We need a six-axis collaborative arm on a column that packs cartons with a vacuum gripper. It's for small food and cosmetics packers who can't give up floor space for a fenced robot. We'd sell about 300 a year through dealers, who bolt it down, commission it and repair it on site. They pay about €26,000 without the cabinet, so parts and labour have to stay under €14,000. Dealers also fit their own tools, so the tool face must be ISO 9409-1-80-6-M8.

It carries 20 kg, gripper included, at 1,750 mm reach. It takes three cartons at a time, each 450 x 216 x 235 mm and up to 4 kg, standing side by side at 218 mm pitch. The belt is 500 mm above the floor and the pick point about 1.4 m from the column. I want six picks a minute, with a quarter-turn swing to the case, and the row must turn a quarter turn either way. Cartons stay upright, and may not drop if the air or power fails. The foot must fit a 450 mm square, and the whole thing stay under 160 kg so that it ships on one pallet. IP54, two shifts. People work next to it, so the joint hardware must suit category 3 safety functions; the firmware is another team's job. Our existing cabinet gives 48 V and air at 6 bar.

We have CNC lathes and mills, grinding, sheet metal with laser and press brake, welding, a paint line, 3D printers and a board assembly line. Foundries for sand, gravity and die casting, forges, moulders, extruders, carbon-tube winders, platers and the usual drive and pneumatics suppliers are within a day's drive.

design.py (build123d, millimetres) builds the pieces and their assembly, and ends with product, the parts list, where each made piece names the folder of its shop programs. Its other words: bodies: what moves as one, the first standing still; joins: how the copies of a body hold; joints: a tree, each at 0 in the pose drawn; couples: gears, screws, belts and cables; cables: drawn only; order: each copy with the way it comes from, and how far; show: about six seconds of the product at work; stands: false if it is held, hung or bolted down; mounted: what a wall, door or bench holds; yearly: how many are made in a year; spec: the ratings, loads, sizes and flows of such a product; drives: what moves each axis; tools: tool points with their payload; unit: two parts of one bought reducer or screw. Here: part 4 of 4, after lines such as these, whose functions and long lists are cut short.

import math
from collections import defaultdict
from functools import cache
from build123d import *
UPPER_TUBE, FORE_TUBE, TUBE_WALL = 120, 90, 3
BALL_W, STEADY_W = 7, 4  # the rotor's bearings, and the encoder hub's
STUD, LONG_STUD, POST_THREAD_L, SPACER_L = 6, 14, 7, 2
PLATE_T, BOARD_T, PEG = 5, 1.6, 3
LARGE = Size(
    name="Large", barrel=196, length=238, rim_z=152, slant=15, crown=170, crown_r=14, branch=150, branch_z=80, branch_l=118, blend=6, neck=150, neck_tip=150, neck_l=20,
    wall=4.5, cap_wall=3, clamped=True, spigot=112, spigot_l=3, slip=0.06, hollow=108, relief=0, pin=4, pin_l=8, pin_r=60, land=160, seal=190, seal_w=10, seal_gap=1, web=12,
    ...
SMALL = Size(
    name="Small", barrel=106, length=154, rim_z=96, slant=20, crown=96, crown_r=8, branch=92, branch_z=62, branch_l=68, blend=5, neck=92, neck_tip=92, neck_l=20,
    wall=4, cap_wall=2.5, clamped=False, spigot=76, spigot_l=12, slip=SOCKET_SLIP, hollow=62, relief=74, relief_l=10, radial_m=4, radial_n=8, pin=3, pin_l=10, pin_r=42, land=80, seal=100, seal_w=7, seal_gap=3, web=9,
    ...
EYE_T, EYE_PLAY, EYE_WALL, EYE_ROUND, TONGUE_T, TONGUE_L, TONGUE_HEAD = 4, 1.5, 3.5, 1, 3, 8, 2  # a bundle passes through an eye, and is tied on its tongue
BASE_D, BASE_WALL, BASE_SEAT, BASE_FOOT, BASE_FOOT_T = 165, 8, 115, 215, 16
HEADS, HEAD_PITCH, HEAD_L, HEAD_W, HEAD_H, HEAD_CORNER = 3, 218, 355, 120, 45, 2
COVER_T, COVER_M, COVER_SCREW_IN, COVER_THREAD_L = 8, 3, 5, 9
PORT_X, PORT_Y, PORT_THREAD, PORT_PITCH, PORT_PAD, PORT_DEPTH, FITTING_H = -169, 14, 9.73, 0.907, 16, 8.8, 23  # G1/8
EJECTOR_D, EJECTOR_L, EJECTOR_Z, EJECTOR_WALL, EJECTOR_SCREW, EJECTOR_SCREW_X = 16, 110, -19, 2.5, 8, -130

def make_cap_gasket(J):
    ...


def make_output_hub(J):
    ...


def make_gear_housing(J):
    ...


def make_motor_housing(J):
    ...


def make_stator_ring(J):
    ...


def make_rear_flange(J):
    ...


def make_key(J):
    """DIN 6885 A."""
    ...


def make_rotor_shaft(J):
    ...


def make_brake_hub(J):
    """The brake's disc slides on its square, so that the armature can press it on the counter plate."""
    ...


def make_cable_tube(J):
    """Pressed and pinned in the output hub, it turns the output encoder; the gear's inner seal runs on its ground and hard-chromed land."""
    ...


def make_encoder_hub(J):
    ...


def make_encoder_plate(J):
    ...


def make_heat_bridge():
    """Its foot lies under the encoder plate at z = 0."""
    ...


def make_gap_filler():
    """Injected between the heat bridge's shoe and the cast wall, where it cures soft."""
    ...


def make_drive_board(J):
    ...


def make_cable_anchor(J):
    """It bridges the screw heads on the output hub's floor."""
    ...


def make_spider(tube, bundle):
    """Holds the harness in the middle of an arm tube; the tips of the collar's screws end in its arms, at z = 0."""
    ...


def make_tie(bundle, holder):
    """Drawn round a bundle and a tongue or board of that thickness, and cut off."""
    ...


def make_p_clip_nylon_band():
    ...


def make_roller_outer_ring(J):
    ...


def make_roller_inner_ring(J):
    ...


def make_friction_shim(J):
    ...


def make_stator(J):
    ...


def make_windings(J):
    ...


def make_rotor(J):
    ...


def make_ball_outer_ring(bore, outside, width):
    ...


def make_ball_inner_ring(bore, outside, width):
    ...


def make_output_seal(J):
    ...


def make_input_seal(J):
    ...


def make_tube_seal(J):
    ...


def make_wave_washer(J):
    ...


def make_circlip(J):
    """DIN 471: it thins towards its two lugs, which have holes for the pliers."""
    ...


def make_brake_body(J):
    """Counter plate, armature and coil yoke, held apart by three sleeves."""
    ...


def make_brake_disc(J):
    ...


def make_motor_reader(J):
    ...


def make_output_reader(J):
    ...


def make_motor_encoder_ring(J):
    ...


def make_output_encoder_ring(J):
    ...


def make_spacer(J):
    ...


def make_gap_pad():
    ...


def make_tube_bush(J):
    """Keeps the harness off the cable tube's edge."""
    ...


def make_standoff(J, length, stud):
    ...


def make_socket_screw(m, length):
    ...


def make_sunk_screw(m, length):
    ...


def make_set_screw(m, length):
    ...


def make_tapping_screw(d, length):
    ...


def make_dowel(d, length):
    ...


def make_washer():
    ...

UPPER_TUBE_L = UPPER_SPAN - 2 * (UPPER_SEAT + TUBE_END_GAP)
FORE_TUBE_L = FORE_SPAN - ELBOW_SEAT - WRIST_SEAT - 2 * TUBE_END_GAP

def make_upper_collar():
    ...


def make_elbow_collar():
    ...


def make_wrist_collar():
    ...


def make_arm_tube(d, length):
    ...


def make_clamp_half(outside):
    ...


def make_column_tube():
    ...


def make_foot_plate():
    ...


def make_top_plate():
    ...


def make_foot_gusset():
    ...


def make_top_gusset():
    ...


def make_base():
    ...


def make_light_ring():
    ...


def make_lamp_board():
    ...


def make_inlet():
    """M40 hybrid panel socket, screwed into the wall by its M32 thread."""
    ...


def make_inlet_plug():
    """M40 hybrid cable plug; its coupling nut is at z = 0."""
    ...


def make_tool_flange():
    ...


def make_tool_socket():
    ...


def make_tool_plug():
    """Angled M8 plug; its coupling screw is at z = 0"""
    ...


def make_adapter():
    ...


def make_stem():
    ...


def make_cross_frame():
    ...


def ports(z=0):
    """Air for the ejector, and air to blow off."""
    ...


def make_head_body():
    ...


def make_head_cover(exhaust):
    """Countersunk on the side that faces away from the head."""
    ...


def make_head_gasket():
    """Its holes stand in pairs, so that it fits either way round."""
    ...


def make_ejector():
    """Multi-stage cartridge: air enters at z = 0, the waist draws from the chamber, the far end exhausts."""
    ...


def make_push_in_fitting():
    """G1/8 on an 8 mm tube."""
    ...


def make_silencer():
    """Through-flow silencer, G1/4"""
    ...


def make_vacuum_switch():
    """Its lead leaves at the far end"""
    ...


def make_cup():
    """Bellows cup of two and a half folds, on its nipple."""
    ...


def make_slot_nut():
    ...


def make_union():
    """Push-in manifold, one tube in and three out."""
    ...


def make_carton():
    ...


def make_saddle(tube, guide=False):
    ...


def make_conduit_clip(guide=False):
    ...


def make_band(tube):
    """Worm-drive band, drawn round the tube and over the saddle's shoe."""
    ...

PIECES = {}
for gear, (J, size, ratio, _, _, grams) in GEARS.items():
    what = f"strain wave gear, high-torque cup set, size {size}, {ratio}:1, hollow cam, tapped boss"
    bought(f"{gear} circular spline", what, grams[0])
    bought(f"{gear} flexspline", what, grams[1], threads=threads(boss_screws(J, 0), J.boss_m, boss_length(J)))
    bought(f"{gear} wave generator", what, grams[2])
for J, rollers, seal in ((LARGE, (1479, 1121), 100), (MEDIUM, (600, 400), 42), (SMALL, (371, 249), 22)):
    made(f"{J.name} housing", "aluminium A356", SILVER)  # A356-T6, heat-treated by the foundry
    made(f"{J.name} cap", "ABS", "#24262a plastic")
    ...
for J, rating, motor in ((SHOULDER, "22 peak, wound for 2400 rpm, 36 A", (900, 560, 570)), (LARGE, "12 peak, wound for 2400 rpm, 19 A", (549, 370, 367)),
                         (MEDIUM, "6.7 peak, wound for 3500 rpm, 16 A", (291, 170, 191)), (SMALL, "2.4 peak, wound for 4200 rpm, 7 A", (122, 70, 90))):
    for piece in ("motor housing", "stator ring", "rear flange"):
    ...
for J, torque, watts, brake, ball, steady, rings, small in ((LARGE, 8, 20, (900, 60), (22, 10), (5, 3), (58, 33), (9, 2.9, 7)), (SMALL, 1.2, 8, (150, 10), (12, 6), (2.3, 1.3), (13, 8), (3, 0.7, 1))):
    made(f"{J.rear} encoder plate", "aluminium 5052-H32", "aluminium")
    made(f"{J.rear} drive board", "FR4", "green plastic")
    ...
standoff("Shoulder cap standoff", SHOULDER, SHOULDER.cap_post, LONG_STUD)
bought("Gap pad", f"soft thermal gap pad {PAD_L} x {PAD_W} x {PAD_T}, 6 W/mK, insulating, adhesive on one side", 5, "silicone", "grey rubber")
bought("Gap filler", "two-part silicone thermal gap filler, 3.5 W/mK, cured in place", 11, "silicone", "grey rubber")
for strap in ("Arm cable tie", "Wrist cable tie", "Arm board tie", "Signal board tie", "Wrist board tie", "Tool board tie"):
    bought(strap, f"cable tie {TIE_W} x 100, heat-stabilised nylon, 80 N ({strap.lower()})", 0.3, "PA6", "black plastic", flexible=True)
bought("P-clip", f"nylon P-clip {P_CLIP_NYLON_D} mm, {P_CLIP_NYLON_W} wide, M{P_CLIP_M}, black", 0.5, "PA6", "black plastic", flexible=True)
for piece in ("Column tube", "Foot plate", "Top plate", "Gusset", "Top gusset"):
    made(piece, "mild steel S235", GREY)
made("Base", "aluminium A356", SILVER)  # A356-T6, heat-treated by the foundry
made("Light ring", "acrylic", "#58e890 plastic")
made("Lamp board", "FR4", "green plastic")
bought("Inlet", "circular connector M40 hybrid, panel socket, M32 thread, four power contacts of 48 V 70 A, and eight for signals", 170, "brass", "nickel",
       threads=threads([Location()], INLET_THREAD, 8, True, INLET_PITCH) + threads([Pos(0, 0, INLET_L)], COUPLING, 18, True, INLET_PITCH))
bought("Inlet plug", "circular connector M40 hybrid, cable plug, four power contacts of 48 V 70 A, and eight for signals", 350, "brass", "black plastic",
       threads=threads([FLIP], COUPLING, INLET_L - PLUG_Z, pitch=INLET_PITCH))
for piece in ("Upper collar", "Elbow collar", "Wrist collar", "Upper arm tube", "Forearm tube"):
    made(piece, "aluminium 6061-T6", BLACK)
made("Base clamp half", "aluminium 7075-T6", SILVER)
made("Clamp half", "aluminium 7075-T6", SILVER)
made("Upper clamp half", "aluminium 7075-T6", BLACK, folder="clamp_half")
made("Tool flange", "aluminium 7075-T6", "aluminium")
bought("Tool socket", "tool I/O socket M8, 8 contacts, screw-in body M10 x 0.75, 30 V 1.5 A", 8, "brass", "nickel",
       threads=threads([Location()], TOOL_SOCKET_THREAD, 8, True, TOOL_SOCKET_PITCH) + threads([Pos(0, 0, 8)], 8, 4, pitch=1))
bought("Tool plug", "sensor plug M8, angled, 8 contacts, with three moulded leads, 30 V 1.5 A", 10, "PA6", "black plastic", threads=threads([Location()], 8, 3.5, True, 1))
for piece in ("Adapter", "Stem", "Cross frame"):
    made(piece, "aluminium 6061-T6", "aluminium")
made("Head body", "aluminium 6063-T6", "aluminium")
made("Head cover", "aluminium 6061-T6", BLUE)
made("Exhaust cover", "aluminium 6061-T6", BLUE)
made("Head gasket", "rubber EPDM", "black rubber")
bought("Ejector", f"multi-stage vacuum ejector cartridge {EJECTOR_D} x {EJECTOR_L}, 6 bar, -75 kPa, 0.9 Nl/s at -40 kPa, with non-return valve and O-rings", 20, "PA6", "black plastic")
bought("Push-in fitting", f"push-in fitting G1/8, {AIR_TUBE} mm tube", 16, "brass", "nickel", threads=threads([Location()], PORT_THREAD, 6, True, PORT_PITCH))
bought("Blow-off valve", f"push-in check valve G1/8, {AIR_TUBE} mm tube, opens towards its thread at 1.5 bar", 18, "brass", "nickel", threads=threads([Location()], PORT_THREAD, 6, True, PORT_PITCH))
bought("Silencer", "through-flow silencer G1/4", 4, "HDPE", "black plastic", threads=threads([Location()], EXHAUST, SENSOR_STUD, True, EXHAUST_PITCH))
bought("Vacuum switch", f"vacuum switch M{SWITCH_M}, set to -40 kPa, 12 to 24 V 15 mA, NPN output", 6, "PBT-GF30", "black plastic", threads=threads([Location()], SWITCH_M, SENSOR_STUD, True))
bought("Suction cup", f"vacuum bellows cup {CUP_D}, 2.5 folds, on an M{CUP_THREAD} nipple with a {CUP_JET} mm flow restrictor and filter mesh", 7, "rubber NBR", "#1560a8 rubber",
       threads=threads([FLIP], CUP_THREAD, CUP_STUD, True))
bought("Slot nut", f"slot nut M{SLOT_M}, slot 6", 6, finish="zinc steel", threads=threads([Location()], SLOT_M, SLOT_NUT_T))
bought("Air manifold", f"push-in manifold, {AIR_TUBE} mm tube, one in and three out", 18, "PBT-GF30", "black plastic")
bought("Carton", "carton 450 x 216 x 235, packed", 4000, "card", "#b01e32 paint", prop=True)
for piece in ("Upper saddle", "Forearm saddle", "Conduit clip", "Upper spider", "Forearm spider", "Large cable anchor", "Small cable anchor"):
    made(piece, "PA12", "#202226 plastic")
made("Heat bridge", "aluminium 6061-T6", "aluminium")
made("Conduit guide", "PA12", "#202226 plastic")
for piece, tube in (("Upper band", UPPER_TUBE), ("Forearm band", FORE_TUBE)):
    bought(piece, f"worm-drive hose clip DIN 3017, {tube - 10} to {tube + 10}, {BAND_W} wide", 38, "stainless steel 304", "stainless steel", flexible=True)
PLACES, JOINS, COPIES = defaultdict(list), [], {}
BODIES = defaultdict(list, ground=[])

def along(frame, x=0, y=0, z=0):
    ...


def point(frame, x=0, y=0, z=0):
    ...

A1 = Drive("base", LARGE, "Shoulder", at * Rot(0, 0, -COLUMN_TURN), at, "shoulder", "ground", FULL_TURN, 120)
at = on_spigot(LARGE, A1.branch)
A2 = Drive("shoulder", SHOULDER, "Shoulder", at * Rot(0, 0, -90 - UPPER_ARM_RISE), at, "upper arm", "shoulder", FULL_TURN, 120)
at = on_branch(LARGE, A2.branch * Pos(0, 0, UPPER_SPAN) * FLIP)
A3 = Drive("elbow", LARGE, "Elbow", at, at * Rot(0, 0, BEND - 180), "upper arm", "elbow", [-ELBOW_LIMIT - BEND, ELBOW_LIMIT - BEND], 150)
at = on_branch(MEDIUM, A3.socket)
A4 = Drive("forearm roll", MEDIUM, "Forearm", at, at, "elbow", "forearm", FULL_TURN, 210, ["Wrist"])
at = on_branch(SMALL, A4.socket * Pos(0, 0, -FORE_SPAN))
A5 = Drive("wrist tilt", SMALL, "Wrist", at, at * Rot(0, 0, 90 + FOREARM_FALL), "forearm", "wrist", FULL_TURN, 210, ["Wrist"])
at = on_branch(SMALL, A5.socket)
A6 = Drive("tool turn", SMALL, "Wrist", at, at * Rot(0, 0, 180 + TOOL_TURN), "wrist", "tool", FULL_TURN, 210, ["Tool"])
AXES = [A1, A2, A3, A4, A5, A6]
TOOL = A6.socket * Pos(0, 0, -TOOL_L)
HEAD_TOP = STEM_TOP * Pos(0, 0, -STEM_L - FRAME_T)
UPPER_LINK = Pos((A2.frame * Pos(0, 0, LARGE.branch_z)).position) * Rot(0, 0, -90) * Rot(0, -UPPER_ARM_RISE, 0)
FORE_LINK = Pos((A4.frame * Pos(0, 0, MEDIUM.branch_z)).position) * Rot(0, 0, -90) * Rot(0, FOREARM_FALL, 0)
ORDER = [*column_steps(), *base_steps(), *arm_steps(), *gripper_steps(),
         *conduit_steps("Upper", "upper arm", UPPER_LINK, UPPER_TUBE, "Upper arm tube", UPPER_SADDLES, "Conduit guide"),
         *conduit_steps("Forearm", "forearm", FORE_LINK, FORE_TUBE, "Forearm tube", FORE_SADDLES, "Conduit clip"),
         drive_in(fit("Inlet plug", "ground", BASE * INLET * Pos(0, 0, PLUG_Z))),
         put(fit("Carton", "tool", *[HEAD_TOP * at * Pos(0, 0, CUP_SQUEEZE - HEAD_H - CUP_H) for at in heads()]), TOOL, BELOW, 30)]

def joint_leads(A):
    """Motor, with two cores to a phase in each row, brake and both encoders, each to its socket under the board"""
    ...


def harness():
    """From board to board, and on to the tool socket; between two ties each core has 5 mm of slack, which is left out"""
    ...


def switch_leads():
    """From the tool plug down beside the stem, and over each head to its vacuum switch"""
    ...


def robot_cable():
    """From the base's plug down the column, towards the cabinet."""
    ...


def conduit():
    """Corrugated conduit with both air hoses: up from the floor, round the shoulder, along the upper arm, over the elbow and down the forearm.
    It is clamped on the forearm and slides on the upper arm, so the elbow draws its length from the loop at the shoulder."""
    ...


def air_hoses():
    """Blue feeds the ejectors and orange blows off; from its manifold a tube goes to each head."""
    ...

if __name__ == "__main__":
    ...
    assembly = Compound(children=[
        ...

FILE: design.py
        *[at * make_cap_gasket(SMALL) for at in PLACES["Small cap gasket"]],  # Small cap gasket
        *[at * make_output_hub(SMALL) for at in PLACES["Small output hub"]],  # Small output hub
        *[at * make_gear_housing(SMALL) for at in PLACES["Small gear housing"]],  # Small gear housing
        *[at * make_motor_housing(SMALL) for at in PLACES["Small motor housing"]],  # Small motor housing
        *[at * make_stator_ring(SMALL) for at in PLACES["Small stator ring"]],  # Small stator ring
        *[at * make_rear_flange(SMALL) for at in PLACES["Small rear flange"]],  # Small rear flange
        *[at * make_cable_tube(SMALL) for at in PLACES["Small cable tube"]],  # Small cable tube
        *[at * make_rotor_shaft(SMALL) for at in PLACES["Small rotor shaft"]],  # Small rotor shaft
        *[at * make_stator(SMALL) for at in PLACES["Small stator"]],  # Small stator
        *[at * make_windings(SMALL) for at in PLACES["Small windings"]],  # Small windings
        *[at * make_rotor(SMALL) for at in PLACES["Small rotor"]],  # Small rotor
        *[at * make_roller_outer_ring(SMALL) for at in PLACES["Small roller outer ring"]],  # Small roller outer ring
        *[at * make_roller_inner_ring(SMALL) for at in PLACES["Small roller inner ring"]],  # Small roller inner ring
        *[at * make_output_seal(SMALL) for at in PLACES["Small output seal"]],  # Small output seal
        *[at * make_friction_shim(SMALL) for at in PLACES["Small friction shim"]],  # Small friction shim
        *[at * make_encoder_plate(LARGE) for at in PLACES["Large encoder plate"]],  # Large encoder plate
        *[at * make_drive_board(LARGE) for at in PLACES["Large drive board"]],  # Large drive board
        *[at * make_brake_body(LARGE) for at in PLACES["Large brake"]],  # Large brake
        *[at * make_brake_disc(LARGE) for at in PLACES["Large brake disc"]],  # Large brake disc
        *[at * make_brake_hub(LARGE) for at in PLACES["Large brake hub"]],  # Large brake hub
        *[at * make_encoder_hub(LARGE) for at in PLACES["Large encoder hub"]],  # Large encoder hub
        *[at * make_ball_outer_ring(LARGE.ball, LARGE.ball_od, BALL_W) for at in PLACES["Large ball outer ring"]],  # Large ball outer ring
        *[at * make_ball_inner_ring(LARGE.ball, LARGE.ball_od, BALL_W) for at in PLACES["Large ball inner ring"]],  # Large ball inner ring
        *[at * make_ball_outer_ring(LARGE.steady, LARGE.steady_od, STEADY_W) for at in PLACES["Large steady outer ring"]],  # Large steady outer ring
        *[at * make_ball_inner_ring(LARGE.steady, LARGE.steady_od, STEADY_W) for at in PLACES["Large steady inner ring"]],  # Large steady inner ring
        *[at * make_motor_encoder_ring(LARGE) for at in PLACES["Large motor encoder ring"]],  # Large motor encoder ring
        *[at * make_motor_reader(LARGE) for at in PLACES["Large motor encoder reader"]],  # Large motor encoder reader
        *[at * make_output_encoder_ring(LARGE) for at in PLACES["Large output encoder ring"]],  # Large output encoder ring
        *[at * make_output_reader(LARGE) for at in PLACES["Large output encoder reader"]],  # Large output encoder reader
        *[at * make_input_seal(LARGE) for at in PLACES["Large input seal"]],  # Large input seal
        *[at * make_tube_seal(LARGE) for at in PLACES["Large tube seal"]],  # Large tube seal
        *[at * make_wave_washer(LARGE) for at in PLACES["Large wave washer"]],  # Large wave washer
        *[at * make_circlip(LARGE) for at in PLACES["Large circlip"]],  # Large circlip
        *[at * make_key(LARGE) for at in PLACES["Large key"]],  # Large key
        *[at * make_tube_bush(LARGE) for at in PLACES["Large tube bush"]],  # Large tube bush
        *[at * make_spacer(LARGE) for at in PLACES["Large spacer"]],  # Large spacer
        *[at * make_standoff(LARGE, LARGE.plate_post, STUD) for at in PLACES["Large plate standoff"]],  # Large plate standoff
        *[at * make_standoff(LARGE, LARGE.cap_post, LONG_STUD) for at in PLACES["Large cap standoff"]],  # Large cap standoff
        *[at * make_encoder_plate(SMALL) for at in PLACES["Small encoder plate"]],  # Small encoder plate
        *[at * make_drive_board(SMALL) for at in PLACES["Small drive board"]],  # Small drive board
        *[at * make_brake_body(SMALL) for at in PLACES["Small brake"]],  # Small brake
        *[at * make_brake_disc(SMALL) for at in PLACES["Small brake disc"]],  # Small brake disc
        *[at * make_brake_hub(SMALL) for at in PLACES["Small brake hub"]],  # Small brake hub
        *[at * make_encoder_hub(SMALL) for at in PLACES["Small encoder hub"]],  # Small encoder hub
        *[at * make_ball_outer_ring(SMALL.ball, SMALL.ball_od, BALL_W) for at in PLACES["Small ball outer ring"]],  # Small ball outer ring
        *[at * make_ball_inner_ring(SMALL.ball, SMALL.ball_od, BALL_W) for at in PLACES["Small ball inner ring"]],  # Small ball inner ring
        *[at * make_ball_outer_ring(SMALL.steady, SMALL.steady_od, STEADY_W) for at in PLACES["Small steady outer ring"]],  # Small steady outer ring
        *[at * make_ball_inner_ring(SMALL.steady, SMALL.steady_od, STEADY_W) for at in PLACES["Small steady inner ring"]],  # Small steady inner ring
        *[at * make_motor_encoder_ring(SMALL) for at in PLACES["Small motor encoder ring"]],  # Small motor encoder ring
        *[at * make_motor_reader(SMALL) for at in PLACES["Small motor encoder reader"]],  # Small motor encoder reader
        *[at * make_output_encoder_ring(SMALL) for at in PLACES["Small output encoder ring"]],  # Small output encoder ring
        *[at * make_output_reader(SMALL) for at in PLACES["Small output encoder reader"]],  # Small output encoder reader
        *[at * make_input_seal(SMALL) for at in PLACES["Small input seal"]],  # Small input seal
        *[at * make_tube_seal(SMALL) for at in PLACES["Small tube seal"]],  # Small tube seal
        *[at * make_wave_washer(SMALL) for at in PLACES["Small wave washer"]],  # Small wave washer
        *[at * make_circlip(SMALL) for at in PLACES["Small circlip"]],  # Small circlip
        *[at * make_key(SMALL) for at in PLACES["Small key"]],  # Small key
        *[at * make_tube_bush(SMALL) for at in PLACES["Small tube bush"]],  # Small tube bush
        *[at * make_spacer(SMALL) for at in PLACES["Small spacer"]],  # Small spacer
        *[at * make_standoff(SMALL, SMALL.plate_post, STUD) for at in PLACES["Small plate standoff"]],  # Small plate standoff
        *[at * make_standoff(SMALL, SMALL.cap_post, LONG_STUD) for at in PLACES["Small cap standoff"]],  # Small cap standoff
        *[at * make_gap_pad() for at in PLACES["Gap pad"]],  # Gap pad
        *[at * make_heat_bridge() for at in PLACES["Heat bridge"]],  # Heat bridge
        *[at * make_gap_filler() for at in PLACES["Gap filler"]],  # Gap filler
        *[at * make_cable_anchor(LARGE) for at in PLACES["Large cable anchor"]],  # Large cable anchor
        *[at * make_cable_anchor(SMALL) for at in PLACES["Small cable anchor"]],  # Small cable anchor
        *[at * make_spider(UPPER_TUBE, "Arm") for at in PLACES["Upper spider"]],  # Upper spider
        *[at * make_spider(FORE_TUBE, "Wrist") for at in PLACES["Forearm spider"]],  # Forearm spider
        *[at * make_tie("Arm", TONGUE_T) for at in PLACES["Arm cable tie"]],  # Arm cable tie
        *[at * make_tie("Wrist", TONGUE_T) for at in PLACES["Wrist cable tie"]],  # Wrist cable tie
        *[at * make_tie("Arm", BOARD_T) for at in PLACES["Arm board tie"]],  # Arm board tie
        *[at * make_tie("Signal", BOARD_T) for at in PLACES["Signal board tie"]],  # Signal board tie
        *[at * make_tie("Wrist", BOARD_T) for at in PLACES["Wrist board tie"]],  # Wrist board tie
        *[at * make_tie("Tool", BOARD_T) for at in PLACES["Tool board tie"]],  # Tool board tie
        *[at * make_p_clip_nylon_band() for at in PLACES["P-clip"]],  # P-clip
        *[at * make_column_tube() for at in PLACES["Column tube"]],  # Column tube
        *[at * make_foot_plate() for at in PLACES["Foot plate"]],  # Foot plate
        *[at * make_top_plate() for at in PLACES["Top plate"]],  # Top plate
        *[at * make_foot_gusset() for at in PLACES["Gusset"]],  # Gusset
        *[at * make_top_gusset() for at in PLACES["Top gusset"]],  # Top gusset
        *[at * make_base() for at in PLACES["Base"]],  # Base
        *[at * make_light_ring() for at in PLACES["Light ring"]],  # Light ring
        *[at * make_lamp_board() for at in PLACES["Lamp board"]],  # Lamp board
        *[at * make_inlet() for at in PLACES["Inlet"]],  # Inlet
        *[at * make_inlet_plug() for at in PLACES["Inlet plug"]],  # Inlet plug
        *[at * make_upper_collar() for at in PLACES["Upper collar"]],  # Upper collar
        *[at * make_elbow_collar() for at in PLACES["Elbow collar"]],  # Elbow collar
        *[at * make_wrist_collar() for at in PLACES["Wrist collar"]],  # Wrist collar
        *[at * make_arm_tube(UPPER_TUBE, UPPER_TUBE_L) for at in PLACES["Upper arm tube"]],  # Upper arm tube
        *[at * make_arm_tube(FORE_TUBE, FORE_TUBE_L) for at in PLACES["Forearm tube"]],  # Forearm tube
        *[at * make_clamp_half(BASE_D) for at in PLACES["Base clamp half"]],  # Base clamp half
        *[at * make_clamp_half(LARGE.branch) for at in PLACES["Clamp half"]],  # Clamp half
        *[at * make_clamp_half(LARGE.branch) for at in PLACES["Upper clamp half"]],  # Upper clamp half
        *[at * make_tool_flange() for at in PLACES["Tool flange"]],  # Tool flange
        *[at * make_tool_socket() for at in PLACES["Tool socket"]],  # Tool socket
        *[at * make_tool_plug() for at in PLACES["Tool plug"]],  # Tool plug
        *[at * make_adapter() for at in PLACES["Adapter"]],  # Adapter
        *[at * make_stem() for at in PLACES["Stem"]],  # Stem
        *[at * make_cross_frame() for at in PLACES["Cross frame"]],  # Cross frame
        *[at * make_head_body() for at in PLACES["Head body"]],  # Head body
        *[at * make_head_cover(False) for at in PLACES["Head cover"]],  # Head cover
        *[at * make_head_cover(True) for at in PLACES["Exhaust cover"]],  # Exhaust cover
        *[at * make_head_gasket() for at in PLACES["Head gasket"]],  # Head gasket
        *[at * make_ejector() for at in PLACES["Ejector"]],  # Ejector
        *[at * make_push_in_fitting() for at in PLACES["Push-in fitting"]],  # Push-in fitting
        *[at * make_push_in_fitting() for at in PLACES["Blow-off valve"]],  # Blow-off valve
        *[at * make_silencer() for at in PLACES["Silencer"]],  # Silencer
        *[at * make_vacuum_switch() for at in PLACES["Vacuum switch"]],  # Vacuum switch
        *[at * make_cup() for at in PLACES["Suction cup"]],  # Suction cup
        *[at * make_slot_nut() for at in PLACES["Slot nut"]],  # Slot nut
        *[at * make_union() for at in PLACES["Air manifold"]],  # Air manifold
        *[at * make_carton() for at in PLACES["Carton"]],  # Carton
        *[at * make_saddle(UPPER_TUBE, guide=True) for at in PLACES["Upper saddle"]],  # Upper saddle
        *[at * make_saddle(FORE_TUBE) for at in PLACES["Forearm saddle"]],  # Forearm saddle
        *[at * make_conduit_clip() for at in PLACES["Conduit clip"]],  # Conduit clip
        *[at * make_conduit_clip(guide=True) for at in PLACES["Conduit guide"]],  # Conduit guide
        *[at * make_band(UPPER_TUBE) for at in PLACES["Upper band"]],  # Upper band
        *[at * make_band(FORE_TUBE) for at in PLACES["Forearm band"]],  # Forearm band
        *[at * make_sunk_screw(3, 10) for at in PLACES["Countersunk screw M3x10"]],  # Countersunk screw M3x10
        *[at * make_sunk_screw(3, 16) for at in PLACES["Countersunk screw M3x16"]],  # Countersunk screw M3x16
        *[at * make_sunk_screw(3, 20) for at in PLACES["Countersunk screw M3x20"]],  # Countersunk screw M3x20
        *[at * make_sunk_screw(3, 25) for at in PLACES["Countersunk screw M3x25"]],  # Countersunk screw M3x25
        *[at * make_sunk_screw(4, 16) for at in PLACES["Countersunk screw M4x16"]],  # Countersunk screw M4x16
        *[at * make_sunk_screw(5, 20) for at in PLACES["Countersunk screw M5x20"]],  # Countersunk screw M5x20
        *[at * make_sunk_screw(5, 25) for at in PLACES["Countersunk screw M5x25"]],  # Countersunk screw M5x25
        *[at * make_dowel(2, 12) for at in PLACES["Dowel 2x12"]],  # Dowel 2x12
        *[at * make_dowel(3, 10) for at in PLACES["Dowel 3x10"]],  # Dowel 3x10
        *[at * make_dowel(3, 16) for at in PLACES["Dowel 3x16"]],  # Dowel 3x16
        *[at * make_dowel(3, 28) for at in PLACES["Dowel 3x28"]],  # Dowel 3x28
        *[at * make_dowel(4, 8) for at in PLACES["Dowel 4x8"]],  # Dowel 4x8
        *[at * make_dowel(4, 10) for at in PLACES["Dowel 4x10"]],  # Dowel 4x10
        *[at * make_dowel(8, 14) for at in PLACES["Dowel 8x14"]],  # Dowel 8x14
        *[at * make_dowel(8, 20) for at in PLACES["Dowel 8x20"]],  # Dowel 8x20
        *[at * make_set_screw(3, 3) for at in PLACES["Set screw M3x3"]],  # Set screw M3x3
        *[at * make_set_screw(3, 4) for at in PLACES["Set screw M3x4"]],  # Set screw M3x4
        *[at * make_set_screw(8, 12) for at in PLACES["Set screw M8x12"]],  # Set screw M8x12
        *[at * make_socket_screw(2.5, 6) for at in PLACES["Socket screw M2.5x6"]],  # Socket screw M2.5x6
        *[at * make_socket_screw(3, 8) for at in PLACES["Socket screw M3x8"]],  # Socket screw M3x8
        *[at * make_socket_screw(3, 12) for at in PLACES["Socket screw M3x12"]],  # Socket screw M3x12
        *[at * make_socket_screw(3, 16) for at in PLACES["Socket screw M3x16"]],  # Socket screw M3x16
        *[at * make_socket_screw(3, 20) for at in PLACES["Socket screw M3x20"]],  # Socket screw M3x20
        *[at * make_socket_screw(3, 30) for at in PLACES["Socket screw M3x30"]],  # Socket screw M3x30
        *[at * make_socket_screw(4, 8) for at in PLACES["Socket screw M4x8"]],  # Socket screw M4x8
        *[at * make_socket_screw(4, 10) for at in PLACES["Socket screw M4x10"]],  # Socket screw M4x10
        *[at * make_socket_screw(4, 16) for at in PLACES["Socket screw M4x16"]],  # Socket screw M4x16
        *[at * make_socket_screw(4, 25) for at in PLACES["Socket screw M4x25"]],  # Socket screw M4x25
        *[at * make_socket_screw(4, 30) for at in PLACES["Socket screw M4x30"]],  # Socket screw M4x30
        *[at * make_socket_screw(4, 35) for at in PLACES["Socket screw M4x35"]],  # Socket screw M4x35
        *[at * make_socket_screw(5, 16) for at in PLACES["Socket screw M5x16"]],  # Socket screw M5x16
        *[at * make_socket_screw(5, 20) for at in PLACES["Socket screw M5x20"]],  # Socket screw M5x20
        *[at * make_socket_screw(5, 25) for at in PLACES["Socket screw M5x25"]],  # Socket screw M5x25
        *[at * make_socket_screw(5, 30) for at in PLACES["Socket screw M5x30"]],  # Socket screw M5x30
        *[at * make_socket_screw(6, 35) for at in PLACES["Socket screw M6x35"]],  # Socket screw M6x35
        *[at * make_socket_screw(8, 20) for at in PLACES["Socket screw M8x20"]],  # Socket screw M8x20
        *[at * make_socket_screw(8, 25) for at in PLACES["Socket screw M8x25"]],  # Socket screw M8x25
        *[at * make_socket_screw(8, 45) for at in PLACES["Socket screw M8x45"]],  # Socket screw M8x45
        *[at * make_socket_screw(10, 30) for at in PLACES["Socket screw M10x30"]],  # Socket screw M10x30
        *[at * make_washer() for at in PLACES["Washer M4"]],  # Washer M4
        *[at * make_tapping_screw(2.9, 16) for at in PLACES["Tapping screw 2.9x16"]],  # Tapping screw 2.9x16
    ])

product = {
    "name": "Collaborative case packer, 20 kg, on a column",
    "yearly": 300,
    "pieces": PIECES,
    "bodies": dict(BODIES),
    "joins": JOINS,  # screws go in with medium thread locker; spigots, fittings and the ejector's set screw with sealant
    # The ranges are the bare arm's. The controller keeps the arm clear of column, plug and floor, and with conduit and hoses on it keeps forearm roll and wrist tilt within 60 degrees
    # and tool turn within 180 degrees of the pose as drawn. Wound on the tool flange's diameter, the supply hoses then need at most 580 and 620 beyond the conduit, and have 690 and 720
    "joints": [joint for A, on, moves in zip(AXES, ("ground", "shoulder", "upper arm", "elbow", "forearm", "wrist"), ("shoulder", "upper arm", "elbow", "forearm", "wrist", "tool")) for joint in (
        {"name": A.name, "type": "hinge", "on": on, "moves": moves, "at": point(A.frame, z=A.J.gear_z), "axis": along(A.frame, z=1), "range": A.travel},
        {"name": A.rotor, "type": "hinge", "on": A.case, "moves": A.rotor, "at": point(A.frame, z=A.J.stack_z), "axis": along(A.frame, z=1)})],

    "couples": [{"follows": A.rotor, "drive": A.name, "ratio": A.ratio * (1 if A in (A1, A2) else -1), "between": A.cam + A.cup, "unit": True} for A in AXES],
    # With the arm level, its own weight and 20 kg ask 680 N m of the shoulder. The wrist's 64 N m hold 20 kg at any tilt with their centre up to 190 from the flange;
    # this gripper with three cartons asks 80 N m when level, so the controller keeps it within 45 degrees of plumb while it is loaded
    "drives": [{"joint": A.name, "by": A.stator + A.magnets, "rated": A.rated, "peak": A.peak, "speed": A.speed, "brake": True} for A in AXES],
    "tools": [{"on": "Tool flange-1", "at": point(TOOL), "payload_kg": 20}],  # the gripper and three cartons of 4 kg make up the 20 kg
    # Motor rail, 48 V, 45 A and 90 A for a second: from the cabinet through a slow 50 A fuse and two safety contactors, which the stop button opens; Inlet, two 70 A contacts a pole;
    # then from board to board by four cores and four 23 A contacts a pole, which each carry 11 A, 16 A before the fuse opens, and 22.5 A at the peak.
    # The controller plans each move within that current: it lifts the rated load at full reach with 85 degrees a second
    # Wrist rail, 48 V: from the motor rail through a 15 A fuse on the board of axis 4, by the thin cores to axes 5 and 6
    # Brake rail, 48 V, 2 A, fused: its own core in the grey lead. The stop button's safety relay cuts it, which closes all brakes and shuts the gate drivers down whatever the
    # controllers do; the motors can't feed it. A key on the cabinet feeds it and the logic rail from the cabinet's battery while the motor rail is off, to open one brake at a time and free a person
    # Logic rail, 48 V, 1 A, fused, stays on in a stop: its own core in the grey lead. From it each board makes 12 V, 1 A for its gate drivers, and 3.3 V, 0.5 A for each of its two channels
    # The cabinet's shunt resistor takes the braking energy. Earth: by the robot cable's screen and the Inlet's shell to the Base
    # Bus: CAN, a twisted pair in the grey lead; 120 ohms end it in the cabinet, and on the board of axis 6, whose solder jumper is closed
    # Motors: the board's three-phase bridge by the red cores, each on a contact of its own. Rated and peak: axis 2, 36 A and 50 A, axes 1 and 3, 19 A and 52 A, and axis 4,
    # 16 A and 41 A, on 4 x 1.5 mm2 a phase; axes 5 and 6, 7 A and 11 A on 2 x 0.5 mm2. A thermistor watches each bridge; the Heat bridge takes the 22 W of axis 2 to the housing
    # Brakes: the board's low-side switch by the blue lead, pulsed to 24 V to open and to 12 V to stay open. Encoders: by the short grey leads, the motor's to channel A, the output's to B
    # Speed, position and contact are watched by both channels of each board, each from its own encoder and current amplifiers. They compare their results, report to the cabinet
    # one by one, and each can stop the bridge and close the brake without the other; the cabinet opens its contactors if a report differs or fails to come
    # Status lamps: 24 V, 30 mA from the cabinet by the Inlet's signal pins and a red and a black wire to the Lamp board
    # Vacuum switches: 12 V and three inputs of the last board, each behind a blocking diode, by the Tool socket and Tool plug; the arm lifts only while all three are closed.
    # The cups have no check valves: with all open a head stays at -17 kPa, and its switch closes only with 20 of the 27 sealed, which hold 720 N
    # Air: 6 bar from two valves in the cabinet, through the conduit. If it fails, each head keeps its vacuum behind the ejector's non-return valve and its blow-off valve
    "cables": [*harness(), *[lead for A in AXES for lead in joint_leads(A)], *switch_leads(), robot_cable(), conduit(), *air_hoses()],
    "order": ORDER,  # the harness is drawn in link by link through the open ties, which are pulled tight before each link is closed; it has no step of its own
    "show": [{"move": {"shoulder": -14, "elbow": -6, "wrist tilt": -20}, "seconds": 1},
             {"move": {"base": 80, "tool turn": 180}, "seconds": 1.3},
             {"move": {"shoulder": -8, "elbow": 22, "forearm roll": 15, "wrist tilt": 14}, "seconds": 0.9},
             {"move": {"shoulder": -14, "elbow": -6, "forearm roll": 0, "wrist tilt": -20}, "seconds": 0.8},
             {"move": {"base": 0, "tool turn": -180}, "seconds": 1.8},
             {"move": {"shoulder": 0, "elbow": 0, "wrist tilt": 0, "tool turn": 0}, "seconds": 1.2}],
    "stands": False,
    "mounted": ["Foot plate-1"],  # by eight M16 floor anchors, which are left out
    "spec": {"grams": 126000,
             "volts": 48, "ip": 54, "mates": [["Tool flange-1", "PCD 80"]],
             "flows": [{"of": "air", "bar": 6, "in": point(HEAD_TOP * ports(3)[0]), "out": point(HEAD_TOP, HEAD_L / 2 + COVER_T / 2, -PORT_Y, EJECTOR_Z), "bore": 1.5}]},
}
